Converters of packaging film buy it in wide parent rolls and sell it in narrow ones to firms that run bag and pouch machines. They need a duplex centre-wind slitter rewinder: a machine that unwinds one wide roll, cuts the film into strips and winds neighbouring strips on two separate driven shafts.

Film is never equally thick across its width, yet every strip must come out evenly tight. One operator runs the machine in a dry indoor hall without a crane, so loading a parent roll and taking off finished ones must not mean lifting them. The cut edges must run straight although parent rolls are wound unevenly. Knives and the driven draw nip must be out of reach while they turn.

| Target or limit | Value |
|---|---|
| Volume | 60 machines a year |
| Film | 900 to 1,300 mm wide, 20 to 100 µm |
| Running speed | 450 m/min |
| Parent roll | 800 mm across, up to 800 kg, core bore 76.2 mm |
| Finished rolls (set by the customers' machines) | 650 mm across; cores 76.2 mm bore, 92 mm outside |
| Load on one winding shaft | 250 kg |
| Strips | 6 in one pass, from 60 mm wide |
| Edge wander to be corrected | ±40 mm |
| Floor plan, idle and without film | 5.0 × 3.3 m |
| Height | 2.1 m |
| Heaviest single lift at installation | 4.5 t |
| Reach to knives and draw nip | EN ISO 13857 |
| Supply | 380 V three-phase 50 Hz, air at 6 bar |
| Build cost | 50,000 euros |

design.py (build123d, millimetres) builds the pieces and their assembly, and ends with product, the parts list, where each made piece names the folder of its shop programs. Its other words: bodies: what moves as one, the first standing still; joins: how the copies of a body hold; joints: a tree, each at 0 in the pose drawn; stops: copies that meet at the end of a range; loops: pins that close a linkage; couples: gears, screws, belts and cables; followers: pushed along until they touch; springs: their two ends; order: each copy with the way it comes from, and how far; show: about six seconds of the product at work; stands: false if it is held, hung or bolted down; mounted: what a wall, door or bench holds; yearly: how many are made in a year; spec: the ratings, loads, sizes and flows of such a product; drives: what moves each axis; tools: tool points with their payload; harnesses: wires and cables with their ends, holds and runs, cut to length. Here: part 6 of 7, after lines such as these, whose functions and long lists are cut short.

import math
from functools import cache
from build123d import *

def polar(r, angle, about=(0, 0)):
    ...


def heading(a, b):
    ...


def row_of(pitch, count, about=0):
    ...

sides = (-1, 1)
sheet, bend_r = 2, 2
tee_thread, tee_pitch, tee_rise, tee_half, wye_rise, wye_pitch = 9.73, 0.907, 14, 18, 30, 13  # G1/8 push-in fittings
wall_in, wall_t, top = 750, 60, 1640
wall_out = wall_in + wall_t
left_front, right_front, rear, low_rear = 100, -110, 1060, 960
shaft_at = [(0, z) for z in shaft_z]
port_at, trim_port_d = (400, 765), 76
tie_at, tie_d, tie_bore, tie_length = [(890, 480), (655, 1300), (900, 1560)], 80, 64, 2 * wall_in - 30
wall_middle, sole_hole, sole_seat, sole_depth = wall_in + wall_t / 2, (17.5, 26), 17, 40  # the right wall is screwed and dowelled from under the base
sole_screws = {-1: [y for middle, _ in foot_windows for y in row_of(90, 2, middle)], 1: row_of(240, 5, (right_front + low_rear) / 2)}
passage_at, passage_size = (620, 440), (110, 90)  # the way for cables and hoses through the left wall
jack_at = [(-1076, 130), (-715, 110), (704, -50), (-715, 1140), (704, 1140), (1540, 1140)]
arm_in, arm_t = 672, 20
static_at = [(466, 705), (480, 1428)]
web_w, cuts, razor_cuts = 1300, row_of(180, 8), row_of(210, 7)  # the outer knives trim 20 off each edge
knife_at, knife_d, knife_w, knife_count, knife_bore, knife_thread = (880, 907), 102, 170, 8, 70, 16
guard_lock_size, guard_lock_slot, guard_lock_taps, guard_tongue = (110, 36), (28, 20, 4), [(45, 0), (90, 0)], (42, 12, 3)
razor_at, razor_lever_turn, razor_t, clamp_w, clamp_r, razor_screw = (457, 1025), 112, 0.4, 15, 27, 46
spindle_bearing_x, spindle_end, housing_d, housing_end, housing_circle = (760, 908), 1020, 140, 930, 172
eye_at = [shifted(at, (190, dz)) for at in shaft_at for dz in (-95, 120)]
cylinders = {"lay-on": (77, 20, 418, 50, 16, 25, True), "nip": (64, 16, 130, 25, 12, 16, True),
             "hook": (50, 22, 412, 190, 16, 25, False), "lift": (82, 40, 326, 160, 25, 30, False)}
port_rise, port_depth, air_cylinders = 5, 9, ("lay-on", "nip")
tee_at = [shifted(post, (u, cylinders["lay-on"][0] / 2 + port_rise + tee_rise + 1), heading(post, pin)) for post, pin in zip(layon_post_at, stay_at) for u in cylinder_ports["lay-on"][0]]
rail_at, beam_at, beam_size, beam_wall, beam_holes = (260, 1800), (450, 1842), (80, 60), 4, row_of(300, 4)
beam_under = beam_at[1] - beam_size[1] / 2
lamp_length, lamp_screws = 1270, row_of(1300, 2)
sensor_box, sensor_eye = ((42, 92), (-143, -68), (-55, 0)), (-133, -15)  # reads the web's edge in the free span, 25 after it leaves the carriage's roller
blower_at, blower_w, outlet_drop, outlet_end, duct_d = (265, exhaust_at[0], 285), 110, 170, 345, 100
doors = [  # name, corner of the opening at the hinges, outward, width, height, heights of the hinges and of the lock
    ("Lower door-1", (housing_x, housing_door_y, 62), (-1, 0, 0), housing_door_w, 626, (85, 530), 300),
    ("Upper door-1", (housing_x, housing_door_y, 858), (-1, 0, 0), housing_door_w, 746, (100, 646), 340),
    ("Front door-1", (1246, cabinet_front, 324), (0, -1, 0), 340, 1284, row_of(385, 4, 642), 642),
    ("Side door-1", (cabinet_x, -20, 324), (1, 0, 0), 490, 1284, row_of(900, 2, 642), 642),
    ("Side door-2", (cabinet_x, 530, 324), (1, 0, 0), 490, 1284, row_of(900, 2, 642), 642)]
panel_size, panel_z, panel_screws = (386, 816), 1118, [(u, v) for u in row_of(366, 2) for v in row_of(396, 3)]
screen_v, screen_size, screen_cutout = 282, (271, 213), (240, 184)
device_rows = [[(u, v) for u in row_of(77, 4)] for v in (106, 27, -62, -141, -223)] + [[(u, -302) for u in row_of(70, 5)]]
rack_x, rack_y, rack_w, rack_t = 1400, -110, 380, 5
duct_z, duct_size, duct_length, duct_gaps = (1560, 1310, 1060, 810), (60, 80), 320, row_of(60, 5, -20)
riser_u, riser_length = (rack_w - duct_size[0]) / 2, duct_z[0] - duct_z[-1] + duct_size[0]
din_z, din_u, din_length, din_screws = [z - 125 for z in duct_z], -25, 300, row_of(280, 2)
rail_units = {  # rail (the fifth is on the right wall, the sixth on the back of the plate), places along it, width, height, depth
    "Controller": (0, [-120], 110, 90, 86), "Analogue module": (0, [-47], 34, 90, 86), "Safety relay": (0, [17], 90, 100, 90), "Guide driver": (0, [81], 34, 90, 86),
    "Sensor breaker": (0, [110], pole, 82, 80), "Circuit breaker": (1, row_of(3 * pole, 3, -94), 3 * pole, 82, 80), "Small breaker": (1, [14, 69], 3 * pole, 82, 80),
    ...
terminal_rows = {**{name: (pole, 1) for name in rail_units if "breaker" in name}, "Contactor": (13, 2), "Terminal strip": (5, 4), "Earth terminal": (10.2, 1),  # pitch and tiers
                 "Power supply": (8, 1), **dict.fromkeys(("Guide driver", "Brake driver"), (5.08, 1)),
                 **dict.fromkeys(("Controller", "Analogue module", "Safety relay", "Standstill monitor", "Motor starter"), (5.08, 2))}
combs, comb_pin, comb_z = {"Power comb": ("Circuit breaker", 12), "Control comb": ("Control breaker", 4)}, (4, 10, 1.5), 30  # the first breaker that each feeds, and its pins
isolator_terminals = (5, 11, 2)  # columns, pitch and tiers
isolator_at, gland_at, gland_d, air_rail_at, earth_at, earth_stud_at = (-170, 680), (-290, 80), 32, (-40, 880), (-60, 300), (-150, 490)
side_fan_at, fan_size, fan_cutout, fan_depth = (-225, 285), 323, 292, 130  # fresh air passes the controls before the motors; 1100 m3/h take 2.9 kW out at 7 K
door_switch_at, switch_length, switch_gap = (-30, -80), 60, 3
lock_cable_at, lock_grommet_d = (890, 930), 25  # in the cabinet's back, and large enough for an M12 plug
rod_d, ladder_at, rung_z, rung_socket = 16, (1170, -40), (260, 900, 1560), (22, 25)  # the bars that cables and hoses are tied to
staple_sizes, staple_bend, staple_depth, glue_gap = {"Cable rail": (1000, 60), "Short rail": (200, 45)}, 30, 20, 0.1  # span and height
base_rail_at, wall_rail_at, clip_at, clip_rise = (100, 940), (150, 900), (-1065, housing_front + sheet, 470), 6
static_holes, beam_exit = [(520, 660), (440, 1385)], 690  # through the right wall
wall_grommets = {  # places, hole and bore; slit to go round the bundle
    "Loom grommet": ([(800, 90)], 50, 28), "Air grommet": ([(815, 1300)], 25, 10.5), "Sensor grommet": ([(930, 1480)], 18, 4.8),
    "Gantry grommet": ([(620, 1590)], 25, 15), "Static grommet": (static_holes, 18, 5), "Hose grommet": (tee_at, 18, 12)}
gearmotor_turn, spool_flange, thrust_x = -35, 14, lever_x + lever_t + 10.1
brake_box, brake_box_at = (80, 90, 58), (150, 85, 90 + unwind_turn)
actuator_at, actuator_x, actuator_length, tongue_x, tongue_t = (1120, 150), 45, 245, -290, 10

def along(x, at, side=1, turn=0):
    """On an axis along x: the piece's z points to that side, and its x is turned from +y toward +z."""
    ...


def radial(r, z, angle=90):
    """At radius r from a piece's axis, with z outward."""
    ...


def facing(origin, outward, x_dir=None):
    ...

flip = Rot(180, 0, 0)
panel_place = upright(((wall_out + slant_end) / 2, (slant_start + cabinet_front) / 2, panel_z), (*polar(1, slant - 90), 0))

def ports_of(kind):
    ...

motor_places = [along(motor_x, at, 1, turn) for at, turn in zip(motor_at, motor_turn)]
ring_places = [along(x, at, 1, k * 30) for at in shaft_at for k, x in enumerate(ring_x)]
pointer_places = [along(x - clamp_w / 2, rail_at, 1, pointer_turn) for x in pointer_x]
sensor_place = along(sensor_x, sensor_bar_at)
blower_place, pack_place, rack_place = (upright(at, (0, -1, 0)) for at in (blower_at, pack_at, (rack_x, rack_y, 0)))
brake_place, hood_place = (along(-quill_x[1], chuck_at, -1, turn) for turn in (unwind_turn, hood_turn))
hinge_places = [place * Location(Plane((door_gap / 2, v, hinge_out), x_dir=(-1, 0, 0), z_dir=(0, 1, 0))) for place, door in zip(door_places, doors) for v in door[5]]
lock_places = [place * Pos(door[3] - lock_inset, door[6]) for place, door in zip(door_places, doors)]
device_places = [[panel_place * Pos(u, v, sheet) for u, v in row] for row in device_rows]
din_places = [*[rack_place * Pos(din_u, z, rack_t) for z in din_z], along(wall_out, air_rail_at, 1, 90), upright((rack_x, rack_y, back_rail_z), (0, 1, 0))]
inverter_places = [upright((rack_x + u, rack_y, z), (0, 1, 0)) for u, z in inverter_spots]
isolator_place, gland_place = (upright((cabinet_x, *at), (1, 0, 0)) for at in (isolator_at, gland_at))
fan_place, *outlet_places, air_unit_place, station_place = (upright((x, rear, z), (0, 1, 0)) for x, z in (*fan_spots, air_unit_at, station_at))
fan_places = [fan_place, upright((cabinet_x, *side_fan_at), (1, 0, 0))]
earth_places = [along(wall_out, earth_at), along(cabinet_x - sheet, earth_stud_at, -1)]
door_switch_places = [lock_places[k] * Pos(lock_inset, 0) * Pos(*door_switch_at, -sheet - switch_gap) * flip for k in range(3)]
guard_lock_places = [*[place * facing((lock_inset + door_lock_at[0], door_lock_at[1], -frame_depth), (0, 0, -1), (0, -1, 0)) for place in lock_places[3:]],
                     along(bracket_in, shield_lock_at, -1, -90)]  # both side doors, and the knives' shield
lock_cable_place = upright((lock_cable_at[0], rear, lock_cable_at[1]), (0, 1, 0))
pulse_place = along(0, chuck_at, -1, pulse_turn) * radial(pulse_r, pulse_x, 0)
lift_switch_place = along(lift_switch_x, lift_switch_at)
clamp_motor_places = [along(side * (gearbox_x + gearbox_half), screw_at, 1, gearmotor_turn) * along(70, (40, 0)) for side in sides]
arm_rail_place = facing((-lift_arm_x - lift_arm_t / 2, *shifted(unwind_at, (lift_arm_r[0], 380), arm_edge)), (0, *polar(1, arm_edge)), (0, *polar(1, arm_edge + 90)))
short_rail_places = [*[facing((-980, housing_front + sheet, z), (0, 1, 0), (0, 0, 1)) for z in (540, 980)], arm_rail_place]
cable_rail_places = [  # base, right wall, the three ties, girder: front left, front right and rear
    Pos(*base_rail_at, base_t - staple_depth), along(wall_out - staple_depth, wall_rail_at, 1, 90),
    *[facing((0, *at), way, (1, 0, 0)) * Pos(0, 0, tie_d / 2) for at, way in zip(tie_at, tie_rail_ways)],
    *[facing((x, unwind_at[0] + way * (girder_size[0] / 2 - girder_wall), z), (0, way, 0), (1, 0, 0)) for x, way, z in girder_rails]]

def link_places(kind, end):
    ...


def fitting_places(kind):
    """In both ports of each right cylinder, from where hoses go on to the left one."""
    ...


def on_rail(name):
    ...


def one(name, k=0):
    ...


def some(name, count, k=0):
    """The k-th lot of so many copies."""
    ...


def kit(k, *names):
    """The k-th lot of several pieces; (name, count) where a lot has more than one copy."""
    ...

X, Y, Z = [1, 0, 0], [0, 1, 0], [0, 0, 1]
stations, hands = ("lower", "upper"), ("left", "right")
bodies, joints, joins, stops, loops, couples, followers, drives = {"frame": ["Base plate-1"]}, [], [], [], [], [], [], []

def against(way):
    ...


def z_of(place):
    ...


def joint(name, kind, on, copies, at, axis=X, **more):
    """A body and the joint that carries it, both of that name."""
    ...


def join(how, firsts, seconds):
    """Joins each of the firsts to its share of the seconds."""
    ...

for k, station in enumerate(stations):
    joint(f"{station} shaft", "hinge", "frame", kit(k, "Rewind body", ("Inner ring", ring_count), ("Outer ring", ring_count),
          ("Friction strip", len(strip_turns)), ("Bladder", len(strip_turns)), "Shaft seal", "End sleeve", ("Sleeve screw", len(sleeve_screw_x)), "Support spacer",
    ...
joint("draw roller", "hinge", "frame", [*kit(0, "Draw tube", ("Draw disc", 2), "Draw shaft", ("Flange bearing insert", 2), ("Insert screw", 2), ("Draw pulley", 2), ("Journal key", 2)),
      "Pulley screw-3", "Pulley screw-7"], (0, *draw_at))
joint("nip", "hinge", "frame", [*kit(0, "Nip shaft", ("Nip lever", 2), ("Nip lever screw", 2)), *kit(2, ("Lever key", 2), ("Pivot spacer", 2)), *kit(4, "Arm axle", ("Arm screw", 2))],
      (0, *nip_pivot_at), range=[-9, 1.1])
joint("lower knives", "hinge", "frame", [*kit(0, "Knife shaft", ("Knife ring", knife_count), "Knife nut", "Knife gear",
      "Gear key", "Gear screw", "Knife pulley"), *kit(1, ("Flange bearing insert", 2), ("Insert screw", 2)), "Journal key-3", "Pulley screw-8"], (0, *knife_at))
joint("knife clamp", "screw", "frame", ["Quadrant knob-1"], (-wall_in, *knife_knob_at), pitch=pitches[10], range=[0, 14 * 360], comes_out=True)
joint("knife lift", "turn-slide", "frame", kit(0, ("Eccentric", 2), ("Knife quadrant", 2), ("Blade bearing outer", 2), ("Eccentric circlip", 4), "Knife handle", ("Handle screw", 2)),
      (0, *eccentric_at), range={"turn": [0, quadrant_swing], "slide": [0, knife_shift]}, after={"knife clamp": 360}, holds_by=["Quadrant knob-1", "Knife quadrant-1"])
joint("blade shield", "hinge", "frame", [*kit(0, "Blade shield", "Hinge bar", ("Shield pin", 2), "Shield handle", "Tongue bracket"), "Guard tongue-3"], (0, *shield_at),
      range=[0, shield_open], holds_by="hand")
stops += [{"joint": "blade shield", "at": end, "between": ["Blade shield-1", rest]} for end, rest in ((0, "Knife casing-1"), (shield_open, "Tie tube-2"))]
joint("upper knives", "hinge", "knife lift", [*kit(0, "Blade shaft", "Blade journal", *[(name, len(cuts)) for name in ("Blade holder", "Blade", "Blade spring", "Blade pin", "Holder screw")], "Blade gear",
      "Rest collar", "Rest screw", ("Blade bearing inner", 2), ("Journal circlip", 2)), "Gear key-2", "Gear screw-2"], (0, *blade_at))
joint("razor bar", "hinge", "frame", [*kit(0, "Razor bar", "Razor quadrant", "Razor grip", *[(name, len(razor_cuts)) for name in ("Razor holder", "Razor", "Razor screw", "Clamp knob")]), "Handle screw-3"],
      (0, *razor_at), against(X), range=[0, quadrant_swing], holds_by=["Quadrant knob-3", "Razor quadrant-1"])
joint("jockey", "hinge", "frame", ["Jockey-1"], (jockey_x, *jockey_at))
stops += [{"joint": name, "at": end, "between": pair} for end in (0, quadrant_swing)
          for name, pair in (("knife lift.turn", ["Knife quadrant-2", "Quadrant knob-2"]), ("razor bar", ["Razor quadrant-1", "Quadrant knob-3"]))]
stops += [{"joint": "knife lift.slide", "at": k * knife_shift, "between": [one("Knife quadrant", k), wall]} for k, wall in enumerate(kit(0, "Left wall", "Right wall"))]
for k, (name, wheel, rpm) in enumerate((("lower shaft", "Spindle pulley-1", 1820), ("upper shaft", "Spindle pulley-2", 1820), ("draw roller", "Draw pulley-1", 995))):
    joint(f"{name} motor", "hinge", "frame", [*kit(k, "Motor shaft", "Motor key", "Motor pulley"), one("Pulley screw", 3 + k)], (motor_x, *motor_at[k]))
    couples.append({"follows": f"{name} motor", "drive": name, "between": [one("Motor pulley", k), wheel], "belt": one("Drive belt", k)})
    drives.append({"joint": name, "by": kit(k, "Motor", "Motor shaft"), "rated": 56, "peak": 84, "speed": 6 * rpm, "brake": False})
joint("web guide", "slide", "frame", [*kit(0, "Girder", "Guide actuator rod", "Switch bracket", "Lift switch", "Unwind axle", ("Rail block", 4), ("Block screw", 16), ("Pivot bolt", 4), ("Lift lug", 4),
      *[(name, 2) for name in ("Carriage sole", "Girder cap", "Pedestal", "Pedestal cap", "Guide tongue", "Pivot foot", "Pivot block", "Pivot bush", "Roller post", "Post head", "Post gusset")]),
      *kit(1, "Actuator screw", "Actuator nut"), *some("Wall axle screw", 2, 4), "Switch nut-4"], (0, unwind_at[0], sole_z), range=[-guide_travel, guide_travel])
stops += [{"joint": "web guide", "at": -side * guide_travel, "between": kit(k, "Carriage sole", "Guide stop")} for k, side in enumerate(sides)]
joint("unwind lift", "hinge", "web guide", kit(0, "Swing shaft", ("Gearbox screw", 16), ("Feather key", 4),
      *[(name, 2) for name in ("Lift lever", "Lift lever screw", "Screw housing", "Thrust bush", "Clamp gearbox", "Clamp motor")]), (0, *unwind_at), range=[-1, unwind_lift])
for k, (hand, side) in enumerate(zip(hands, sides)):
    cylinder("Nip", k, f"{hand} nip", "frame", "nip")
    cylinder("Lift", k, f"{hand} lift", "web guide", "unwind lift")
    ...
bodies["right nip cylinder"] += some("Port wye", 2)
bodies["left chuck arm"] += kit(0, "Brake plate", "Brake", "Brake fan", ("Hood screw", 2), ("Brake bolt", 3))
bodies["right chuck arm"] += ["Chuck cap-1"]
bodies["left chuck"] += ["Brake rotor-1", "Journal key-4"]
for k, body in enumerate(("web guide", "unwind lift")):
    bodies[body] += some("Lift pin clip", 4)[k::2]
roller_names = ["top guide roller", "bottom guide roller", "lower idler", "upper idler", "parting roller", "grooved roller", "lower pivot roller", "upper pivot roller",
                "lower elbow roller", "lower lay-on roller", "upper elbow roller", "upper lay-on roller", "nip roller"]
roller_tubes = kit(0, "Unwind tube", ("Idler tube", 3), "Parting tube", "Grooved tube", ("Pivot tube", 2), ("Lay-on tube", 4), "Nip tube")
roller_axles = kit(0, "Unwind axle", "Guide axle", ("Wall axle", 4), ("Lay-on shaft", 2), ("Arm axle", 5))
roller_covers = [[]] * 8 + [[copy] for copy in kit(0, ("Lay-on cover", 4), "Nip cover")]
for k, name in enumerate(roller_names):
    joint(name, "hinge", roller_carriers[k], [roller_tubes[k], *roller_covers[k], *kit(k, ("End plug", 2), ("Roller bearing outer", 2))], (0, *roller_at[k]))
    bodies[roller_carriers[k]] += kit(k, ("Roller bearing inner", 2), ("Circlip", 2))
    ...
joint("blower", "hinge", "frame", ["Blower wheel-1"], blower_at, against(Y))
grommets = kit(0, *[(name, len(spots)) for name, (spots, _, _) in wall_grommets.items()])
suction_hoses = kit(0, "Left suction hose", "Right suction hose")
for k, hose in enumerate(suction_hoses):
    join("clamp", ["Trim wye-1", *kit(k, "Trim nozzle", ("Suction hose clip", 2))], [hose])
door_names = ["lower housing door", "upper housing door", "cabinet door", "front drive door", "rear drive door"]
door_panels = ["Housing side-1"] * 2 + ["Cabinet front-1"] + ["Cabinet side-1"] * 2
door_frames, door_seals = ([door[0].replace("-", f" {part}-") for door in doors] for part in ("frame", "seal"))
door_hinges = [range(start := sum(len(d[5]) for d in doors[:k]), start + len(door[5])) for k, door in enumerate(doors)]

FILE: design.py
for k, name in enumerate(door_names):
    sockets = [one("Hinge socket", i) for i in door_hinges[k]]
    joint(name, "hinge", "frame", [doors[k][0], *sockets, *kit(k, "Lock", "Lock nut")], hinge_places[door_hinges[k][0]].position, against(Z),
          range=[0, 173 if name == "front drive door" else 178], after={f"{name} lock": 90}, holds_by="hand", lifts_off="drive" not in name)
    joint(f"{name} lock", "hinge", name, kit(k, "Lock spindle", "Lock tongue", "Tongue screw"), lock_places[k].position, z_of(lock_places[k]),
          range=[0, 90], holds_by=kit(k, "Lock", "Lock spindle"))
    stops.append({"joint": name, "at": 0, "between": [doors[k][0], door_seals[k]]})
    join("weld", sockets, [doors[k][0]])
    join("weld", [door_frames[k], *[one("Hinge pin", i) for i in door_hinges[k]]], [door_panels[k]])
for k, name in enumerate(door_names[3:]):
    bodies[name] += kit(k, "Guard tongue")
join("glue", [*door_seals, "Cable clip-1"], [*door_frames, "Housing wrap-1"])
lugs, lug_screws, plate_lugs = some("Lug", 8), some("Lug screw", 8), some("Plate lug", 4)
modules = [[copy for name, (rail, spots, *_) in rail_units.items() if rail == row for copy in some(name, len(spots))] for row in range(len(din_places))]
rails = some("Cable rail", len(cable_rail_places))
join("weld", ["Housing side-1", *lugs[:4]], ["Housing wrap-1"])
join("weld", [*kit(0, "Cabinet front", "Cabinet back", "Cabinet roof", "Cabinet floor", "Exhaust pipe"), *lugs[6:]], ["Cabinet side-1"])
join("weld", ["Cabinet front-1", "Cabinet back-1", *lugs[4:6], *plate_lugs[2:]], ["Cabinet roof-1"])
join("weld", ["Cabinet front-1", *plate_lugs[:2]], ["Cabinet floor-1"])
join("press", some("Clinch nut", len(panel_screws)), ["Cabinet front-1"])
join("glue", kit(0, ("Duct", len(duct_z)), "Riser duct"), ["Mounting plate-1"])
join("weld", [*some("Cable rung", 3), "Cabinet floor-1", "Rung socket-4"], ["Cable post-1"])
join("weld", some("Cable rung", 3), some("Rung socket", 3))
join("weld", [*some("Rung socket", 4), "Earth stud-1"], [*["Cabinet back-1"] * 3, "Cabinet roof-1", "Cabinet side-1"])
join("snap", kit(0, "Filter fan", ("Outlet filter", 2), "Lock grommet"), ["Cabinet back-1"])
join("snap", ["Filter fan-2"], ["Cabinet side-1"])
join("glue", rails[:2], ["Base plate-1", "Right wall-1"])  # retaining compound, as these are painted first
join("weld", [*rails[2:], *some("Short rail", 3)], [*some("Tie tube", 3), *["Girder-1"] * 3, *["Housing wrap-1"] * 2, "Lift arm-1"])
bodies["web guide"] += rails[5:]
bodies["left chuck arm"] += ["Short rail-3", "Pulse switch-1"]
for row, lot in enumerate(modules):
    join("snap", lot, [one("DIN rail", row)])
join("press", kit(0, *combs), [one(breaker) for breaker, _ in combs.values()])


# The product: wiring, air and oil
#
# 380 V, three phases, N and PE, 32 A: gland, isolator, two contactors in series that the safety relay drops, comb busbar of the breakers
#   three breakers 16 A: an inverter each; screened cable and encoder cable to its 5.5 kW motor
#   breaker 6 A: four starters; floor loom to blower 0.55 kW, power pack 0.75 kW and the two clamp motors 0.18 kW
# 230 V from ahead of the contactors, breaker 6 A: power supply; cabinet fans and lamp (upper loom); brake fan (floor loom)
# 24 V, 15 A from the power supply to five breakers, four of them on a comb, each no larger than the thinnest wire behind it bears:
#   2 A: sensors, switches, buttons, pointers and touchscreen
#   4 A, controller: buttons, selectors, touchscreen; roll sensors, static bars and unwind station (upper loom); hook, lift and pulse switches and oil valves (floor loom);
#     the chucks open only while the lift switch sees the arms down
#     its fast counter takes the web's length from the draw motor's encoder tracks, which the third inverter repeats
#     analogue module: speed of the three inverters, brake driver, proportional valves (upper loom)
#   2 A, safety relay: both emergency stops, three door switches, and the guard locks of the knives' shield and both drive doors. It stops the guide, starts the inverters'
#     braking ramp and puts the unwind's brake full on at once; after the ramp, 15 s from full speed, it drops their torque, the contactors and the dump valve.
#     It resets only if the mirror contacts of both contactors have closed. Springs keep the three guards locked, also with the power off, until the standstill
#     monitor has had no pulse from the three encoders and the unwind for 2 s and the torque is off
#   6 A, through the safety relay, guide driver: edge sensor (upper loom), actuator (floor loom)
#   4 A, brake driver: powder brake (floor loom)
# Every conductor has a terminal of its own; nets with many users are shared out on bridged terminals of the strip
# Air, 6 bar: air unit, manifold, five regulators; four feed a gauge and a hand valve each, whose unused outlets are plugged:
#   the fourth, at 3.3 bar, the cap ends of all four lay-on cylinders: 2.8 bar carries a frame, and the rest lifts it off its rolls
#   the first and the second the rod ends of both cylinders of a frame: from 0.6 bar on it lies on, with 70 to 100 N for each bar more
#   the third both nip cylinders
#   the fifth feeds the proportional valves, and these the bladders through a shaft valve and a rotary union each
# Oil, 50 bar, 6 l/min: the pack's three valves work the lower hook, the upper hook and both lift cylinders
left, right, front, under = against(X), X, against(Y), against(Z)
sensor_supply = ("+24V", "0V")
hose_kinds = {4: "PU hose 4x2.5", 6: "PU hose 6x4", 8: "PU hose 8x6", 13: "black hydraulic hose DN6 1SN"}
core_colours = ("brown", "black", "grey", "white", "red", "violet", "pink", "orange", "yellow", "green", "blue")
sensor_colours = {"1": "brown", "2": "white", "3": "blue", "4": "black", "5": "grey"}  # IEC 60947-5-2
free_lengths = {  # of the run that leads to each tie or end
    "actuator": 525, "air grommet": 600, "arm 1": 995, "balance": 495, "base 1": 280, "beam 4": 580, "blower": 640, "brake": 420, "brake fan": 445, "cabinet bond": 230,
    "cable clip": 220, "drive door 1 lock": 600, "drive door 2 lock": 575, "dump valve": 245, "edge sensor": 370, "encoder 1": 430, "encoder 1 feed": 380, "encoder 2": 400,
    "encoder 2 feed": 350, "encoder 3": 480, "encoder 3 feed": 570, "floor rung 1": 340, "floor terminals": 295, "frame bond": 915, "gantry grommet": 470, "gauge 1": 110,
    "gauge 2": 110, "gauge 3": 110, "gauge 4": 110, "hand valve 1": 200, "hand valve 2": 200, "hand valve 3": 200, "hand valve 4": 200, "isolator feed": 775,
    "knife guard lock": 262, "lamp": 325, "left clamp": 670, "left girder 1": 1070, "left lift hoses 1": 1320, "left lift in": 410, "left lift in feed": 560,
    "left lift out": 410, "left lift out feed": 595, "left nip in": 500, "left nip in feed": 495, "left nip out": 530, "left nip out feed": 520, "lift switch": 570,
    "lock grommet": 390, "loom grommet": 510, "lower door switch": 205, "lower hook in": 760, "lower hook out": 775, "lower hook switch": 520, "lower housing 1": 1150,
    "lower lay-on in": 575, "lower lay-on in feed": 440, "lower lay-on out": 595, "lower lay-on out feed": 380, "lower left lay-on in": 500,
    "lower left lay-on in feed": 445, "lower left lay-on out": 450, "lower left lay-on out feed": 395, "lower proportional valve": 200, "lower shaft valve": 395,
    "lower static bar": 95, "lower union": 530, "lower valve": 305, "lower wall 2": 460, "manifold": 385, "manifold feed": 340, "middle rung 1": 195, "motor 1": 430,
    "motor 1 feed": 375, "motor 2": 395, "motor 2 feed": 370, "motor 3": 475, "motor 3 feed": 610, "oil valves": 445, "pack motor": 500, "pigtail": 86, "pointer 1": 380,
    "pointer 2": 270, "pointer 3": 320, "pointer 4": 280, "pointer 5": 285, "pointer 6": 320, "pointer 7": 275, "pointer 8": 375, "pulse switch": 260, "rear fan": 495,
    "rear of top rung 1": 250, "regulator 1": 210, "regulator 2": 290, "regulator 3": 380, "regulator 4": 470, "regulator 5": 185, "right clamp": 670,
    "right girder 1": 850, "right lift hoses 1": 1400, "right lift in": 410, "right lift in feed": 560, "right lift out": 410, "right lift out feed": 590,
    "right nip in": 120, "right nip in feed": 500, "right nip out": 120, "right nip out feed": 500, "roll sensor 1": 140, "roll sensor 2": 145, "roll sensor 3": 140,
    "roll sensor 4": 135, "sensor grommet": 525, "side fan": 275, "static grommet": 565, "static grommet-2": 505, "top rung 1": 260, "unwind station": 535,
    "upper air 1": 240, "upper door switch": 145, "upper hook in": 685, "upper hook in feed": 690, "upper hook out": 705, "upper hook out feed": 710,
    "upper hook switch": 375, "upper housing 1": 490, "upper lay-on in": 560, "upper lay-on in feed": 520, "upper lay-on out": 580, "upper lay-on out feed": 720,
    "upper left lay-on in": 425, "upper left lay-on in feed": 375, "upper left lay-on out": 385, "upper left lay-on out feed": 335, "upper proportional valve": 245,
    "upper shaft valve": 495, "upper static bar": 90, "upper terminals": 890, "upper union": 725, "upper valve": 345, "upper wall 1": 460, "works supply": 81}
harnesses, tie_pitch, sheath = [], 150, "grey spiral"


def point(place):
    return [round(v, 1) for v in (place.position if isinstance(place, Location) else place)]


def phases(tag):
    return [f"{tag} {phase}" for phase in "UVW"]


class Harness:
    """Gathers one harness. An end's place has z outward and x along its terminals; each wire takes the next free one."""

    def __init__(self, name):
        self.ends, self.holds, self.runs, self.wires, self.cables, self.taken, self.decks = {}, {}, [], [], [], {}, {}
        harnesses.append({"name": name, "ends": self.ends, "holds": self.holds, "runs": self.runs, "wires": self.wires, "cables": self.cables})

    def end(self, name, on, place, by="lead", columns=0, step=5, tiers=1, **more):
        self.ends[name] = {**({"on": on} if on else {}), "by": by, "at": point(place), "out": z_of(place), "row": [round(v, 6) for v in Plane(place).x_dir], **more}
        if columns:
            self.decks[name] = [point(place * Pos(u, v)) for v in ((0, -9, 9, -18) if step < 10 else (0, -12))[:tiers] for u in row_of(step, columns)]
        return name

    def pin(self, end):
        n = self.taken[end] = self.taken.get(end, 0) + 1
        if end in self.decks:
            self.ends[end].setdefault("pins", {})[str(n)] = self.decks[end][n - 1]
        return str(n)

    def run(self, a, b, *through, **how):
        self.runs.append({"via": [a, free_lengths.get(b, 0), *map(point, through), b], **how})
        return b

    def breakout(self, name, at, way):
        self.holds[name] = {"at": point(at), "along": list(way)}
        return name

    def grip(self, copy, at, way):
        self.holds[name := copy.lower().removesuffix("-1")] = {"by": copy, "at": point(at), "along": list(way)}
        return name

    def grommet(self, name, k=0):
        return self.grip(one(name, k), (wall_middle, *wall_grommets[name][0][k]), X)

    def tie(self, name, bar, side, s, d):
        start, way = tie_bars[bar]
        self.holds[name] = {"tie": bar, "at": point(Vector(start) + Vector(way) * s + Vector(side) * (rod_d + d) / 2), "along": [round(v, 6) for v in way]}
        return name

    def ties(self, name, bar, side, bundles, pitch=tie_pitch, **cover):
        """The ties on one side of a bar at which branches leave, with more between them; bundles: {place along the bar: the bundle's diameter there}."""
        stations = list(bundles)
        names = [self.tie(f"{name} {k + 1}", bar, side, s, bundles[s]) for k, s in enumerate(stations)]
        for a, b, s0, s1 in zip(names, names[1:], stations, stations[1:]):
            spans, d = math.ceil(abs(s1 - s0) / pitch), min(bundles[s0], bundles[s1])
            row = [a, *[self.tie(f"{a}{'abc'[n - 1]}", bar, side, s0 + (s1 - s0) * n / spans, d) for n in range(1, spans)], b]
            self.runs += [{"via": [p, round(math.dist(self.holds[p]["at"], self.holds[q]["at"]), 1), q], **cover} for p, q in zip(row, row[1:])]
        return names

    def wire(self, nets, a, b, mm2=0.5, amps=0.1, colour="blue"):
        self.wires += [[net, f"{a}.{self.pin(a)}", f"{b}.{self.pin(b)}", f"{mm2:g} mm2 " + {"PE": "green-yellow", "N": "blue", "0V": "white"}.get(net, colour), amps * (net != "PE")]
                       for net in nets]

    def cable(self, nets, a, b, mm2, amps, kind="cable", pins="1342"):
        """On a sensor plug the cores take these pins: supply, 0 V, signal, second signal."""
        far = [(pin, sensor_colours[pin]) for pin in pins] if self.ends[b]["by"] in ("M8 3", "M12 4", "M12 5") else [(self.pin(b), colour) for colour in core_colours[:len(nets)]]
        cores = [[net, self.pin(a), pin, {"PE": "green-yellow", "N": "blue", "0V": "blue"}.get(net, colour), amps * (net != "PE")] for net, (pin, colour) in zip(nets, far)]
        self.cables.append({"kind": f"{len(nets)}x{mm2:g} {kind}", "from": a, "to": b, "cores": cores})

    def hose(self, name, d, source, load, ties=(), leaving=(), arriving=()):
        """From one (copy, place) to another: straight across, or by way of the first and the last of some ties."""
        a, b = self.end(f"{name} feed", *source, "fitting"), self.end(name, *load, "fitting")
        self.cables.append({"kind": hose_kinds[d], "d": d, "from": a, "to": b})
        if ties:
            self.run(ties[0], a, *leaving[::-1])
        self.run(ties[-1] if ties else a, b, *arriving)


tie_bars = {"Cable post-1": ((*ladder_at, 0), Z), **{one("Cable rung", k): ((ladder_at[0], 0, z), Y) for k, z in enumerate(rung_z)},
            **{copy: ((place * Pos(0, 0, staple_sizes[copy[:-2]][1])).position, Plane(place).x_dir) for copy, place in zip(rails + some("Short rail", 3), cable_rail_places + short_rail_places)}}
rungs, wire_depth = some("Cable rung", 3), 55


def terminals(row, u, height, side):
    return facing((rack_place * Pos(u, din_z[row] + side * height / 2, rack_t + wire_depth)).position, (0, 0, side), (-side, 0, 0))


def behind(row, column, u=0, v=0):
    return device_places[row][column] * Pos(u, v, -30 if row == 3 else -45) * flip


# Inside the cabinet: single wires with ferrules, from each unit straight into the duct above or below it
cabinet, taps = Harness("Cabinet"), [{} for _ in duct_z]
strip_groups = {"floor": (-135, 13), "upper": (-25, 21), "feed": (50, 9)}


def in_duct(row, u):
    return rack_place * Pos(u, duct_z[row], rack_t + wire_depth - 10)


def tap(row, near):
    u = min(duct_gaps, key=lambda gap: abs(gap - near))
    return taps[row].setdefault(u, cabinet.breakout(f"duct {row + 1} at {u + rack_w // 2:g}", in_duct(row, u), X))


def unit_end(name, side, k=0, group=None):
    """The upper (1) or lower (-1) terminals of a unit on the plate."""
    row, spots, width, height, _ = rail_units[name]
    step, tiers = terminal_rows[name]
    u, columns = strip_groups[group] if group else (spots[k], int(width / step))
    title = f"{group or one(name, k).lower()} {'top' if side > 0 else 'bottom'}"
    if title not in cabinet.ends:
        fork = tap(row + (side < 0), u)
        cabinet.run(fork, cabinet.end(title, one(name, k), terminals(row, u, height, side), "ferrule", columns, step, tiers),
                    Vector(cabinet.holds[fork]["at"]) - Vector(0, 0, side * duct_size[0] / 2), dressed=True)
    return title


def out_of_duct(row, name, at, way, *through):
    """A sleeved branch from the open end of a duct to a breakout."""
    return cabinet.run(tap(row, min(taps[row])), cabinet.breakout(name, at, way), in_duct(row, -rack_w / 2 - 20), *through, dressed=True, cover=sheath)


inputs, outputs, analogue, safety_in, safety_out = (unit_end(*end) for end in (("Controller", 1), ("Controller", -1), ("Analogue module", -1), ("Safety relay", 1), ("Safety relay", -1)))
feed, earth = unit_end("Terminal strip", 1, group="feed"), unit_end("Earth terminal", 1)
isolator = cabinet.end("isolator", "Isolator-1", facing((isolator_place * Pos(0, 35, -45)).position, Z, Y), "ferrule", *isolator_terminals)
supply = cabinet.end("power supply", "Power supply-1", facing((on_rail("Power supply")[0] * Pos(0, rail_units["Power supply"][3] / 2, wire_depth)).position, Z, X),
                     "ferrule", 7, *terminal_rows["Power supply"])
cabinet.wire(phases("mains"), isolator, unit_end("Contactor", 1), 16, 32, "black")
cabinet.wire(phases("guarded"), unit_end("Contactor", -1), unit_end("Contactor", -1, 1), 16, 32, "black")
cabinet.wire(phases("busbar"), unit_end("Contactor", 1, 1), unit_end("Circuit breaker", 1), 16, 32, "black")
cabinet.wire(["N"], isolator, feed, 2.5, 2)
cabinet.wire(["PE"], isolator, earth, 10)
cabinet.wire(phases("mains"), isolator, unit_end("Small breaker", 1, 1), 2.5, 2, "black")
for k in range(4):
    cabinet.wire(phases("starters"), unit_end("Motor starter", 1, k - 1) if k else unit_end("Small breaker", -1), unit_end("Motor starter", 1, k), 1, 5 - k, "black")
    cabinet.wire([f"starter {k + 1} {way}" for way in ("on", "back")[:1 + k // 2]], outputs, unit_end("Motor starter", 1, k))
    cabinet.wire(["0V"], feed, unit_end("Motor starter", -1, k))
cabinet.wire(["supply L"], unit_end("Small breaker", -1, 1), supply, 1, 2, "red")
cabinet.wire(["fans L"], unit_end("Small breaker", -1, 1), feed, 1, 1.1, "red")
cabinet.wire(["N"], feed, supply, 1, 2)
cabinet.wire(["PE"], earth, supply, 1)
cabinet.wire(["0V", "0V"], feed, supply, 2.5, 7.5)
for name, amps in (("Controller", 3.6), ("Analogue module", 0.2), ("Safety relay", 1.5), ("Standstill monitor", 0.1), ("Guide driver", 5), ("Brake driver", 2.5)):
    cabinet.wire(["0V"], feed, unit_end(name, 1), 1.5, amps)
for name, amps in (("Guide breaker", 12.9), ("Sensor breaker", 1.6)):
    cabinet.wire(["supply 24V"], supply, unit_end(name, 1), 4, amps)
cabinet.wire(["brake 24V"], unit_end("Control breaker", -1), unit_end("Brake driver", 1), 1.5, 2.5)
for net, breaker, mm2, users in (("control 24V", unit_end("Control breaker", -1, 1), 1.5, {"Controller": 3.6, "Analogue module": 0.2}),
                                 ("safety 24V", unit_end("Safety breaker", -1), 0.75, {"Safety relay": 1.5, "Standstill monitor": 0.1})):
    cabinet.wire([net], breaker, feed, mm2, round(sum(users.values()), 1))
    for name, amps in users.items():
        cabinet.wire([net], feed, unit_end(name, 1), mm2, amps)
cabinet.wire(["guide 24V"], unit_end("Guide breaker", -1), safety_out, 1.5, 5)
cabinet.wire(["guarded 24V"], safety_out, unit_end("Guide driver", 1), 1.5, 5)
cabinet.wire(["+24V"], unit_end("Sensor breaker", -1), feed, 0.75, 1.6)
for k in range(2):
    cabinet.wire([f"coil {k + 1}"], safety_out, unit_end("Contactor", 1, k))
    cabinet.wire(["0V"], feed, unit_end("Contactor", -1, k))
cabinet.wire(["mirror out"], safety_in, unit_end("Contactor", 1))
cabinet.wire(["mirror link"], unit_end("Contactor", -1), unit_end("Contactor", -1, 1))
cabinet.wire(["mirror back"], unit_end("Contactor", 1, 1), safety_in)
cabinet.wire(["safe"], safety_out, inputs)
cabinet.wire(["still A", "still B"], unit_end("Standstill monitor", 1), safety_in)
cabinet.wire(["guards free"], outputs, safety_in)
cabinet.wire(["quick stop"], safety_out, unit_end("Brake driver", 1))
cabinet.wire(["guide on"], outputs, unit_end("Guide driver", -1))
cabinet.wire(["brake set"], analogue, unit_end("Brake driver", 1))
inverter_ends = [cabinet.end(f"inverter {k + 1}", one("Inverter", k), facing((place * Pos(25, -114, 40)).position, under, X), "ferrule", pitch=7) for k, place in enumerate(inverter_places)]
for k, end in enumerate(inverter_ends):
    cabinet.wire(phases(end), unit_end("Circuit breaker", -1, k), end, 2.5, 10, "black")
    cabinet.wire(["PE"], earth, end, 2.5)
    for net, source in (("run", outputs), ("ready", inputs), ("speed", analogue), ("common", analogue)):
        cabinet.wire([f"{end} {net}"], source, end)
    cabinet.wire(["quick stop", "torque on A", "torque on B"], safety_out, end)
    cabinet.wire([f"{end} track {track}" for track in "AB"], unit_end("Standstill monitor", -1), end)
cabinet.wire([f"{inverter_ends[2]} track {track}" for track in "AB"], inputs, inverter_ends[2])
buttons = [["Start button-1", "Jog button-1", "Start button-2", "Stop button-1"], ["Stop button-2", "Jog button-2", "Jog button-3", "Emergency stop-1"]]
switches = [(copy, row, column) for row, copies in enumerate(buttons) for column, copy in enumerate(copies)] + [(one("Selector switch", k), 5, 1 + k) for k in range(2)]
for copy, row, column in switches:
    end = cabinet.end(copy.lower(), copy, behind(row, column), "ferrule", pitch=4)
    if copy == "Emergency stop-1":
        cabinet.wire([f"panel stop {k}" for k in (11, 12, 21, 22)], safety_in, end)
    else:
        cabinet.wire(["+24V"], feed, end)
        cabinet.wire([end], end, safety_in if copy == "Jog button-3" else inputs)  # the third black button resets the safety relay
screen = cabinet.end("touchscreen", "Touchscreen-1", panel_place * Pos(70, screen_v - 60, sheet - 32) * flip, "pluggable 5.08 4")
cabinet.wire(sensor_supply, feed, screen, amps=0.5)
cabinet.cable(["screen A", "screen B"], outputs, screen, 0.25, 0.1, "screened cable")
front_switch = cabinet.end("front door switch", "Door switch-3", door_switch_places[2] * Pos(0, 0, switch_length), "M12 4")
cabinet.cable(["safety 24V", "0V", "door 3 A", "door 3 B"], safety_in, front_switch, 0.25, 0.1)
cabinet.run(tap(3, riser_u), front_switch, in_duct(3, duct_gaps[-1]) * Pos(15, 40, 15), dressed=True)


def field(loom, name, by, on, place, tie, nets, mm2, amps, through=(), kind="cable", pins="1342", **more):
    """A cable from the terminal strip to a unit on the machine. nets: {net: the end in the cabinet that it is wired on to, or none if it is bridged}."""
    group = "floor" if loom is floor else "upper"
    loom.cable(list(nets), f"{group} terminals", loom.run(tie, loom.end(name, on, place, by, **more), *through), mm2, amps, kind, pins)
    for net, end in nets.items():
        if end:
            cabinet.wire([net], unit_end("Terminal strip", 1, group=group), end, max(mm2, 0.5), amps, "black" if "PE" in nets else "blue")


def strip_end(loom, group):
    u, columns = strip_groups[group]
    return loom.end(f"{group} terminals", "Terminal strip-1", terminals(3, u, rail_units["Terminal strip"][3], -1), "spring", columns, *terminal_rows["Terminal strip"])


def motor_nets(name, starter):
    return {**dict.fromkeys(phases(name), unit_end("Motor starter", -1, starter)), "PE": None}


def sensor_nets(end, *signals):
    return {"+24V": None, "0V": None, **dict.fromkeys(signals, end)}


def mains_nets(live, end=None):
    return {live: end, "N": None, "PE": None}


def guard_lock(k, guard, tie, *through, **more):
    field(upper, f"{guard} lock", "M12 5", one("Guard lock", k), guard_lock_places[k] * facing((guard_lock_size[0], 0, guard_lock_size[1] / 2), X), tie,
          {**sensor_nets(safety_in, f"{guard} A", f"{guard} B"), f"{guard} release": safety_out}, 0.25, 0.25, through, pins="13425", **more)


# Floor loom: down the post, along the base, and on to the left housing and the unwind
floor = Harness("Floor loom")
post, rung = floor.ties("floor post", "Cable post-1", front, {440: 28}), floor.ties("floor rung", rungs[0], left, dict.fromkeys((130, 255, 505, 630), 32), pitch=250, cover="ties")
bed = floor.ties("base", rails[0], Z, {460: 32, 230: 32, 0: 24, -230: 24, -440: 24}, cover="grey sleeve")
housing = [floor.ties(f"{stations[k]} housing", one("Short rail", k), left, {0: 13 - 3 * k})[0] for k in range(2)]
girder = [floor.ties("left girder", rails[5], Z, {120: 15, -160: 6.5, -440: 6.5}), floor.ties("right girder", rails[6], Z, dict.fromkeys((-160, 140, 440), 10.5))]
arm = floor.ties("arm", "Short rail-3", z_of(arm_rail_place), {-60: 13, 20: 11.5})
floor.run(post[0], strip_end(floor, "floor"), cover="ties")
floor.run(post[0], rung[0], (1145, -40, 300), cover="ties")
floor.run(floor.run(rung[-1], floor.grommet("Loom grommet"), cover=sheath), bed[0], cover=sheath)
floor.run(bed[-1], housing[0], (-560, 800, 330), *[(-x, passage_at[0] + 30, passage_at[1]) for x in (wall_in, wall_out)], (-970, 460, 420), cover=sheath)
floor.run(*housing, (-1020, port_at[0] + 60, port_at[1]), cover=sheath)
floor.run(bed[1], girder[0][0], (200, 1100, 200), (100, 1380, 280), cover=sheath)
floor.run(bed[0], girder[1][0], (300, 1100, 150), (220, 1300, 240))
floor.run(girder[0][0], arm[0], (-560, 1540, 350), (-640, 1700, 380), cover=sheath)
clip = floor.run(housing[0], floor.grip("Cable clip-1", Vector(clip_at) + Vector(Y) * clip_rise, Z), (-1030, 365, 590))
field(floor, "blower", "ferrule", "Blower motor-1", blower_place * facing((30, -70, blower_w / 2 + 100), X), bed[0], motor_nets("blower", 0), 1, 1.5, [(460, 800, 150), (445, blower_at[1], 205)])
field(floor, "pack motor", "ferrule", "Power pack-1", pack_place * facing((70, 55, -265), X), bed[-1], motor_nets("pack", 1), 1, 2, [(-420, 750, 150)])
field(floor, "oil valves", "ferrule", "Power pack-1", pack_place * facing((70, 55, -320), X), bed[-1], {**{f"oil valve {k + 1}": outputs for k in range(6)}, "0V": None}, 0.75, 1.2, [(-440, 780, 150)])
field(floor, "actuator", "ferrule", "Guide actuator-1", facing((0, actuator_at[0], actuator_at[1] + 65), Z), bed[1], dict.fromkeys(("guide +", "guide -"), unit_end("Guide driver", -1)), 1.5, 5, [(100, 1040, 290)])
for k, (hand, side) in enumerate(zip(hands, sides)):
    field(floor, f"{hand} clamp", "M12 power 4", one("Clamp motor", k), clamp_motor_places[k] * facing((70, 30 * side, 60), (0, side, 0)), girder[k][-1], motor_nets(f"{hand} clamp", 2 + k),
          0.75, 0.6, [(1150 * side, 1600, 480)], "flex cable")
for k, station in enumerate(stations):
    field(floor, f"{station} hook switch", "M8 3", one("Hook cylinder", k), link_places("hook", 0)[k] * Pos(130, 0, cylinders["hook"][0] / 2), housing[k],
          sensor_nets(inputs, f"{station} hook shut"), 0.25, 0.1, kind="screened cable")
    field(floor, f"{station} door switch", "M12 4", one("Door switch", k), door_switch_places[k] * Pos(0, 0, switch_length), (clip, housing[1])[k],
          sensor_nets(safety_in, f"door {k + 1} A", f"door {k + 1} B"), 0.25, 0.1, kind="screened cable", exit=(Z, under)[k])
field(floor, "brake", "ferrule", "Brake-1", brake_place * radial(*brake_box_at) * facing((0, -brake_box[1] / 2, 42), front), arm[-1], dict.fromkeys(("brake +", "brake -"), unit_end("Brake driver", -1)), 0.75, 2.5,
      [(-850, 2100, 130)], "flex cable")
field(floor, "brake fan", "ferrule", "Brake fan-1", hood_place * facing((35, 305, -25), X), arm[-1], mains_nets("fans L"), 0.75, 0.2, [(-772, 2100, 380)], "flex cable")
field(floor, "pulse switch", "M12 4", "Pulse switch-1", pulse_place * Pos(0, 0, switch_length), arm[-1], sensor_nets(inputs, "unwind pulse"), 0.25, 0.1, kind="screened flex cable")
cabinet.wire(["unwind pulse"], unit_end("Terminal strip", 1, group="floor"), unit_end("Standstill monitor", 1))
field(floor, "lift switch", "M12 4", "Lift switch-1", lift_switch_place * Pos(0, 0, switch_length), girder[1][-1], sensor_nets(inputs, "arms down"), 0.25, 0.1, [(1095, 1560, 330), (1075, 1800, 420)], "flex cable")

# Upper loom: up the post, along two rungs, and on to the right wall and the gantry
upper = Harness("Upper loom")
post = upper.ties("upper post", "Cable post-1", left, {780: 26, 1090: 17, 1400: 17})
wall = upper.ties("lower wall", rails[1], right, {-400: 4.5, -180: 8.5}) + upper.ties("upper wall", rails[1], right, {180: 9.5, 400: 4.5})
middle, high = upper.ties("middle rung", rungs[1], left, {80: 20, 320: 17, 580: 14, 840: 14}, cover=sheath), upper.ties("top rung", rungs[2], left, {120: 17, 460: 17})
high += [upper.run(high[-1], *upper.ties("rear of top rung", rungs[2], under, {700: 12}), cover="ties")]
upper.run(post[0], strip_end(upper, "upper"), (1280, -200, 520), (1150, -110, 600), cover="ties")
upper.run(post[0], middle[0], cover="ties")
upper.run(post[-1], high[0], cover="ties")
for k in (1, 2):
    upper.run(middle[0], wall[k], (1000, 170, rung_z[1]))
for k, at in enumerate(eye_at):
    name, nets = f"roll sensor {k + 1}", sensor_nets(inputs, f"roll {k + 1}")
    pigtail = Harness(f"Lead of {name}")
    pigtail.cable(list(nets), "sensor", pigtail.run(pigtail.end("sensor", one("Roll sensor", k), along(wall_in, at)),
                                                    pigtail.end("pigtail", None, along(wall_out + 55, at, -1), "M8 3", mates=f"Upper loom.{name}")), 0.25, 0.1)
    field(upper, name, "M8 3", None, along(wall_out + 55, at), wall[k], nets, 0.25, 0.1, mates=f"Lead of {name}.pigtail")
for k, (station, at, hole) in enumerate(zip(stations, static_at, static_holes)):
    field(upper, f"{station} static bar", "M8 3", one("Static bar", k), along(0, at) * radial(15, wall_in - 45, heading(at, hole)),
          upper.run((middle[1], wall[2])[k], upper.grommet("Static grommet", k)), {f"static {k + 1}": outputs, "0V": None}, 0.5, 0.5)
    field(upper, f"{station} valve", "M12 4", one("Proportional valve", k), on_rail("Proportional valve")[k] * Pos(0, -15, 80), post[0], sensor_nets(analogue, f"{station} pressure"), 0.25, 0.2,
          pins="132", keyed="marker sleeve")
    guard_lock(k, f"drive door {k + 1}", middle[1 + 2 * k])
field(upper, "dump valve", "M8 3", "Air unit-1", air_unit_place * Pos(0, 6, -14) * flip, middle[-1], {"air on": safety_out, "0V": None}, 0.25, 0.2, pins="43")

for k, (name, place, tie) in enumerate(zip(("rear fan", "side fan"), fan_places, (middle[-1], "upper terminals"))):
    field(upper, name, "ferrule", one("Filter fan", k), place * facing((0, fan_cutout / 2 - 0.2, 20 - fan_depth), Y), tie, mains_nets("fans L"), 0.75, 0.45)
guard_lock(2, "knife guard", upper.run(middle[-1], upper.grip("Lock grommet-1", lock_cable_place, Y)),
           (wall_out + 30, rear + 55, lock_cable_at[1]), (wall_in, rear + 25, lock_cable_at[1]), exit=front)
field(upper, "unwind station", "M12 12", "Unwind station-1", station_place * Pos(0, 0, -14) * flip, high[-1],
      {"+24V": None, **{f"unwind stop {k}": safety_in for k in (11, 12, 21, 22)}, **{f"unwind key {k + 1}": inputs for k in range(6)}}, 0.25, 0.1)
field(upper, "edge sensor", "M8 3", "Edge sensor-1", sensor_place * facing((sensor_box[0][0], -85, -25), left), upper.run(high[-1], upper.grommet("Sensor grommet")),
      sensor_nets(unit_end("Guide driver", -1), "edge"), 0.25, 0.1, kind="screened cable")
beam = gantry_grommet = upper.run(high[1], upper.grommet("Gantry grommet"), cover=sheath)
field(upper, "lamp", "ferrule", "Lamp-1", facing((lamp_length / 2, beam_at[0] + 20, beam_under - 25), X), gantry_grommet, mains_nets("lamp L", unit_end("Small breaker", -1, 1)), 0.75, 0.2)
for k, x in reversed(list(enumerate(beam_holes))):
    way_in = [(beam_exit, 600, 1760), *[(beam_exit, beam_at[0] + u, beam_at[1]) for u in (60, 30)]] if beam == gantry_grommet else []
    beam = upper.run(beam, upper.breakout(f"beam {k + 1}", (x + 50, *beam_at), X), *way_in, **({"cover": sheath} if way_in else {"dressed": True}))
    for n in (2 * k, 2 * k + 1):
        field(upper, f"pointer {n + 1}", "M8 3", one("Laser pointer", n), pointer_places[n] * facing((50, 5, clamp_w / 2), Y), beam, sensor_nets(None), 0.14, 0.05,
              [(x + 4 * (n % 2) - 2, beam_at[0] - u, beam_at[1]) for u in (30, 55)])

# The cabinet's branches to inverters and panel, and its trunk through the ducts
for row, name, lot in ((1, "upper inverter", inverter_ends[1:2]), (3, "lower inverters", [*inverter_ends[::2], supply])):
    fork = out_of_duct(row, name, (rack_x - 150, rack_y + 40, duct_z[row] - 70 * (row == 1)), X, (rack_x - rack_w / 2 - 20, rack_y + 40, duct_z[row] - 70 * (row == 1)))
    for end in lot:
        cabinet.run(fork, end, (*cabinet.ends[end]["at"][:2], cabinet.holds[fork]["at"][2]), dressed=True)
panel_way, fork = point(Plane(panel_place).x_dir * 100), None
for column in reversed(range(4)):
    at = panel_place * Pos(device_rows[0][column][0] + 25, 66, -95)
    fork = cabinet.run(fork, cabinet.breakout(f"buttons {column + 1}", at, panel_way), dressed=True) if fork else out_of_duct(1, "buttons 4", at, panel_way)
    for row in range(2):
        cabinet.run(fork, buttons[row][column].lower(), dressed=True)
fork = out_of_duct(3, "selectors", behind(5, 2) * Pos(40, -40, 60), panel_way)
for k in range(2):
    cabinet.run(fork, one("Selector switch", k).lower(), dressed=True)
cabinet.run(tap(0, min(taps[0])), screen, in_duct(0, -rack_w / 2 - 30), dressed=True, cover=sheath)
risers = [cabinet.breakout(f"riser {row + 1}", in_duct(row, riser_u) * Pos(0, -20), Z) for row in range(len(duct_z))]
for row, riser in enumerate(risers):
    chain = [taps[row][u] for u in sorted(taps[row], reverse=True)]
    cabinet.run(riser, chain[0], dressed=True, cover="ties")
    for a, b in zip(chain, chain[1:]):
        cabinet.run(a, b, **{"in": one("Duct", row)})
for a, b in zip(risers, risers[1:]):
    cabinet.run(a, b, **{"in": "Riser duct-1"})
cabinet.run(risers[-1], isolator, dressed=True)

# Mains, earth bonds and the three large motors
mains, bonds = Harness("Mains"), Harness("Earth bonds")
gland = mains.grip("Mains gland-1", gland_place * Pos(0, 0, 10), X)
mains.cable([*phases("line"), "N", "PE"], mains.run(gland, mains.end("works supply", None, gland_place * Pos(0, 0, 90) * flip, "open")),
            mains.run(gland, mains.end("isolator feed", "Isolator-1", facing((isolator_place * Pos(0, -35, -45)).position, under, Y), "ferrule", pitch=11),
                      (1440, gland_at[0], 160), (1445, -250, 430)), 10, 32)
bonds.end("earth terminals", "Earth terminal-1", terminals(3, *rail_units["Earth terminal"][1], rail_units["Earth terminal"][3], -1), "ferrule", 5, *terminal_rows["Earth terminal"])
for name, copy, place in zip(("frame bond", "cabinet bond"), ("Earth screw-1", "Earth stud-1"), (earth_places[0], earth_places[1] * Pos(0, 0, 2))):
    bonds.wire(["PE"], "earth terminals", bonds.run("earth terminals", bonds.end(name, copy, facing(place.position, front, z_of(place)), "ring M8")), 10)
motor_routes = [("Cable post-1", Y, {640: 16, 500: 16}, [], []), ("Cable post-1", Y, {1170: 16}, [(1280, 0, 1250)], []), (rungs[1], right, {300: 16, 380: 16}, [(1250, 170, 890), (1480, 90, 830)], [(1170, 545, 780)])]
for k, (inverter, motor, (bar, side, bundles, leaving, arriving)) in enumerate(zip(inverter_places, motor_places, motor_routes)):
    name, encoder = f"motor {k + 1}", f"encoder {k + 1}"
    loom = Harness(name.title())
    ties = loom.ties(f"{name} tie", bar, side, bundles)
    for what, nets, mm2, amps, depth, z in ((name, [*phases(name), "PE"], 2.5, 11, 80, 125), (encoder, [f"{encoder} {net}" for net in ("5V", "0V", "A", "/A", "B", "/B")], 0.25, 0.1, 135, 170)):
        a = loom.end(f"{what} feed", one("Inverter", k), facing((inverter * Pos(-40, -114, depth)).position, under, X), "ferrule", pitch=8)
        b = loom.end(what, one("Motor", k), motor * facing((-55, -160, z), left))
        loom.run(ties[0], a, *leaving)
        loom.cable(nets, a, loom.run(ties[-1], b, *arriving), mm2, amps, "screened cable")

# Air
valves, shaft_valves, regulators = ([(one(name, k), row, column) for k, (row, column) in enumerate(spots)] for name, spots in (
    ("Hand valve", [(2, k) for k in range(4)]), ("Shaft valve", [(5, 3), (5, 4)]), ("Regulator", [*[(4, k) for k in range(4)], (5, 0)])))


def port(device, k):
    """One of the three ports in the back of a panel valve or regulator; the first is its inlet."""
    return device[0], behind(*device[1:], *polar(5.5, 120 * k - 90))


def manifold(k):
    return "Air manifold-1", on_rail("Air manifold")[0] * Pos(row_of(19, 6)[k], 0, 40)


def cylinder_port(kind, k, n):
    return one(f"{kind.capitalize()} cylinder", k), link_places(kind, 0)[k] * ports_of(kind)[n] * Pos(0, 0, -port_depth * (kind in air_cylinders))


def balance(k):
    return "Balance manifold-1", on_rail("Balance manifold")[0] * Pos(0, row_of(16, 3)[k], 40)


def tee(k, side):
    return one("Port tee", k), fitting_places("lay-on")[k] * facing((side * tee_half, 0, tee_rise), (side, 0, 0))


def wye(k, side):
    return one("Port wye", k), fitting_places("nip")[k] * Pos(side * wye_pitch / 2, 0, wye_rise)


for k, regulator in enumerate(regulators):
    Harness(f"Air to regulator {k + 1}").hose(f"regulator {k + 1}", 6, manifold(4 - k), port(regulator, 0))
for k in range(4):
    Harness(f"Air to gauge {k + 1}").hose(f"gauge {k + 1}", 4, port(regulators[k], 1), (one("Gauge", k), behind(3, k)))
    Harness(f"Air to hand valve {k + 1}").hose(f"hand valve {k + 1}", 6, port(regulators[k], 2), port(valves[k], 0))
for k, (station, place) in enumerate(zip(stations, on_rail("Proportional valve"))):
    inlet, outlet = ((one("Proportional valve", k), place * Pos(u, 8, 80)) for u in row_of(24, 2))
    Harness(f"Air to {station} proportional valve").hose(f"{station} proportional valve", 6, port(regulators[4], 1 + k), inlet)
    Harness(f"Air to {station} shaft valve").hose(f"{station} shaft valve", 6, outlet, port(shaft_valves[k], 0))
    Harness(f"Air to {station} shaft").hose(f"{station} union", 8, port(shaft_valves[k], 1), (one("Rotary union", k), along(spindle_end + 70, shaft_at[k])))
low_air, high_air = Harness("Lower air lines"), Harness("Upper air lines")
middle, high = low_air.ties("lower air", rungs[1], under, {60: 14, 240: 14, 480: 14, 760: 8}), high_air.ties("upper air", rungs[2], right, {100: 14.5, 240: 14.5, 480: 14.5, 620: 12})
high = high_air.ties("air post", "Cable post-1", right, {1400: 14.5}) + high
high_air.run(*high[:2], cover="ties")
low_air.hose("manifold", 8, ("Air unit-1", air_unit_place * Pos(0, -4, -14) * flip), manifold(5), middle[::-1])
Harness("Air to balance manifold").hose("balance", 6, port(valves[3], 1), balance(2))
for k, (station, lines, ties) in enumerate(zip(stations, (low_air, high_air), (middle[:3], high[:4]))):
    for n, (stroke, source) in enumerate((("out", balance(k)), ("in", port(valves[k], 1))), 2 * k):
        lines.hose(f"{station} lay-on {stroke}", 6, source, tee(n, 1), ties, [(1160, -85, 1170)] * (n == 2), [(x, *tee_at[n]) for x in (wall_out + 10, wall_in)])
high += [high_air.run(high[-1], high_air.grommet("Air grommet"), cover="ties")]
for n, stroke in enumerate(("out", "in")):
    high_air.hose(f"right nip {stroke}", 6, port(valves[2], 1 + n), wye(n, 1), high)
for name, rail, side, kind, k, fitting in (("lower left lay-on", rails[2], front, "lay-on", 0, tee), ("left nip", rails[3], under, "nip", 0, wye), ("upper left lay-on", rails[4], under, "lay-on", 2, tee)):
    lines = Harness(f"Air to {name} cylinder")
    across = lines.ties(f"{name} air", rail, side, dict.fromkeys(row_of(-280, 4), 12))
    for n, stroke in enumerate(("out", "in")):
        ways = [[(x, tie_at[1][0], tie_at[1][1] - 55 - 10 * n)] * (kind == "nip") for x in (arm_in + 10, -arm_in - 10)]  # under the tie, beside the shield's swing
        lines.hose(f"{name} {stroke}", 6, fitting(k + n, -1), cylinder_port(kind, k, n), across, *ways)

# Oil
lift_oil, hook_oil = Harness("Lift hoses"), Harness("Upper hook hoses")
bed, housing = lift_oil.ties("lift hoses", rails[0], Y, {-380: 27}), hook_oil.ties("hook hoses", "Short rail-1", right, {40: 15})
for k, (hand, side) in enumerate(zip(hands, sides)):
    girder = lift_oil.run(bed[0], lift_oil.ties(f"{hand} lift hoses", rails[7], Y, {450 * side: 30})[0], (20 * side - 130, 1200, 50), (100 * side - 30, 1700, 50), (230 * side, 1890, 130))
    for n, stroke in enumerate(("out", "in")):
        lift_oil.hose(f"{hand} lift {stroke}", 13, ("Power pack-1", pack_place * facing((70, -30 - 35 * k, -275 - 35 * n), X)), cylinder_port("lift", k, n), [bed[0], girder],
                      [(-460 - 15 * n, 780, 75 - 20 * k), (-440 - 10 * n, 930, 70 - 20 * k)])
for n, stroke in enumerate(("out", "in")):
    sources = [("Power pack-1", pack_place * facing((10 + 35 * k, 80, -310 + 35 * n), Y)) for k in range(2)]
    passage = [[(-x, passage_at[0] - 25 * n, passage_at[1] - 15 + 30 * k) for x in (wall_in, wall_out)] for k in range(2)]
    Harness(f"Lower hook hose {n + 1}").hose(f"lower hook {stroke}", 13, sources[0], cylinder_port("hook", 0, n), arriving=[*passage[0], (-1020, 680, 350)])
    hook_oil.hose(f"upper hook {stroke}", 13, sources[1], cylinder_port("hook", 1, n), housing, passage[1], [(-1000, 480, port_at[1]), (-1050, 640, 950)])


# The product: order of assembly

def put(copies, way=None, travel=60):
    return {"put": [copies] if isinstance(copies, str) else list(copies), **({"from": list(way), "travel": travel} if way else {})}


def fit(copies, how):
    return {**put(copies), "in_place": how}


def lead(copies, *moves):
    return {**put(copies), "path": [list(move) for move in moves]}


def ends(copies, travel=100, way=X):
    """Copies that alternate left and right, each from its own side."""
    return [put(copies[::2], against(way), travel), put(copies[1::2], way, travel)]


def group(name, *steps):
    return {"group": name, "steps": list(steps)}


def roller(k):
    return group(roller_names[k], put(roller_tubes[k]), *[fit(cover, "poured") for cover in roller_covers[k]], *ends(some("End plug", 2, k), 40),
                 put(roller_axles[k], X, 1600), *ends(kit(k, ("Roller bearing inner", 2), ("Roller bearing outer", 2)), 230), fit(some("Circlip", 2, k), "opened"))


def bearing(name, k):
    return kit(k, f"{name} bearing inner", f"{name} bearing outer")


def cylinder_steps(piece, k, side):
    return [put(kit(k, f"{piece} cylinder", f"{piece} rod"), (side, 0, 0), 100), put(some(f"{piece} pin", 2, k), (side, 0, 0), 70)]


def spool_steps(screws, heads, side):
    """Opposite screws of a screw housing's flange come in together, past its waist."""
    return [lead(screws[k::2], (27 * heads, 0, 0), (0, *polar(200, gearmotor_turn + 135 + 90 * k)), (900 * side, 0, 0)) for k in range(2)]


def door_steps(k):
    """The seal is stuck into the coated frame; the door is lowered on to its pins standing open, and gets its tongue from inside."""
    out, hinge = doors[k][2], hinge_places[door_hinges[k][0]]
    inside = [one("Lock nut", k), *(kit(k - 3, "Guard tongue") if doors[k][0].startswith("Side") else [])]
    return [put(door_seals[k], out, 30),
            group(door_names[k], put(doors[k][0]), put([one("Hinge socket", i) for i in door_hinges[k]], out, 20),
                  put(kit(k, "Lock", "Lock spindle"), out, 30), *[put(copy, against(out), 25) for copy in inside]),
            {**lead(f"@{door_names[k]}", (0, 0, 25), Vector(out) * 100), "turn": {"at": list(hinge.position), "axis": under, "angle": 90}},
            *[lead(copy, *tongue_paths[door_panels[k]]) for copy in kit(k, "Lock tongue", "Tongue screw")]]


tongue_paths = {"Housing side-1": [(200, 0, 0), (0, -900, 0)], "Cabinet front-1": [(0, 100, 0), (-470, 0, 0), (0, 400, 0), (900, 0, 0)],
                "Cabinet side-1": [(-30, 0, 0), (-100, 0, 100), (0, 800, 0)]}
hinge_pins = {panel: [one("Hinge pin", i) for hinges, on in zip(door_hinges, door_panels) if on == panel for i in hinges] for panel in door_panels}
knife_pack = [*some("Knife ring", knife_count)[::-1], "Knife nut-1"]
order = [
    put("Base plate-1"),
    put(some("Jack nut", len(jack_at)), Z), put(some("Jack bolt", len(jack_at)), Z, 80),
    group("right wall", put("Right wall-1"), put([*some("Wall bush", 8)[1::2], "Nip post-2", *some("Lay-on post", 4)[1::2]], left), put(grommets, right, 70),
          put("Right nip block-1", left), put(some("Nip block screw", 4)[1::2], right, 100)),
    put("@right wall", Z, 100), put(some("Dowel", 2), under), put(some("Wall screw", len(sole_screws[1])), under),  # the base lies on trestles for this
    put(kit(0, "Blower", "Blower motor", "Blower wheel"), Z), put("Power pack-1", Z), put(some("Foot bolt", 2, 3), Z, 32), lead(some("Foot bolt", 2, 2), (0, 0, 32), (-600, 0, 0)),
    *[lead(some("Foot bolt", 4)[k::2], (0, 0, 32), (0, 900 * side, 0)) for k, side in enumerate(sides)],
    group("trim wye", put("Trim wye-1"), put("Trim branch-1", under, 40)),
    *[group(f"{hand} nozzle", put(one("Nozzle clamp", k)), put(one("Trim nozzle", k), front, 20)) for k, hand in enumerate(hands)],
    group("nozzle bar", put("Nozzle bar-1"), *ends(["@left nozzle", "@right nozzle"], 130), put(some("Clamp knob", len(razor_cuts) + 3)[-2:], Y, 20)),
    put("@trim wye", Y, 100), put("@nozzle bar", Y, 400), put(suction_hoses, Y, 80), fit(some("Suction hose clip", 4), "opened"),

    # Spindles and rewind shafts
    *[group(f"ring {k + 1}", put(one("Inner ring", k)), put(one("Outer ring", k), right, 20)) for k in range(len(ring_places))],
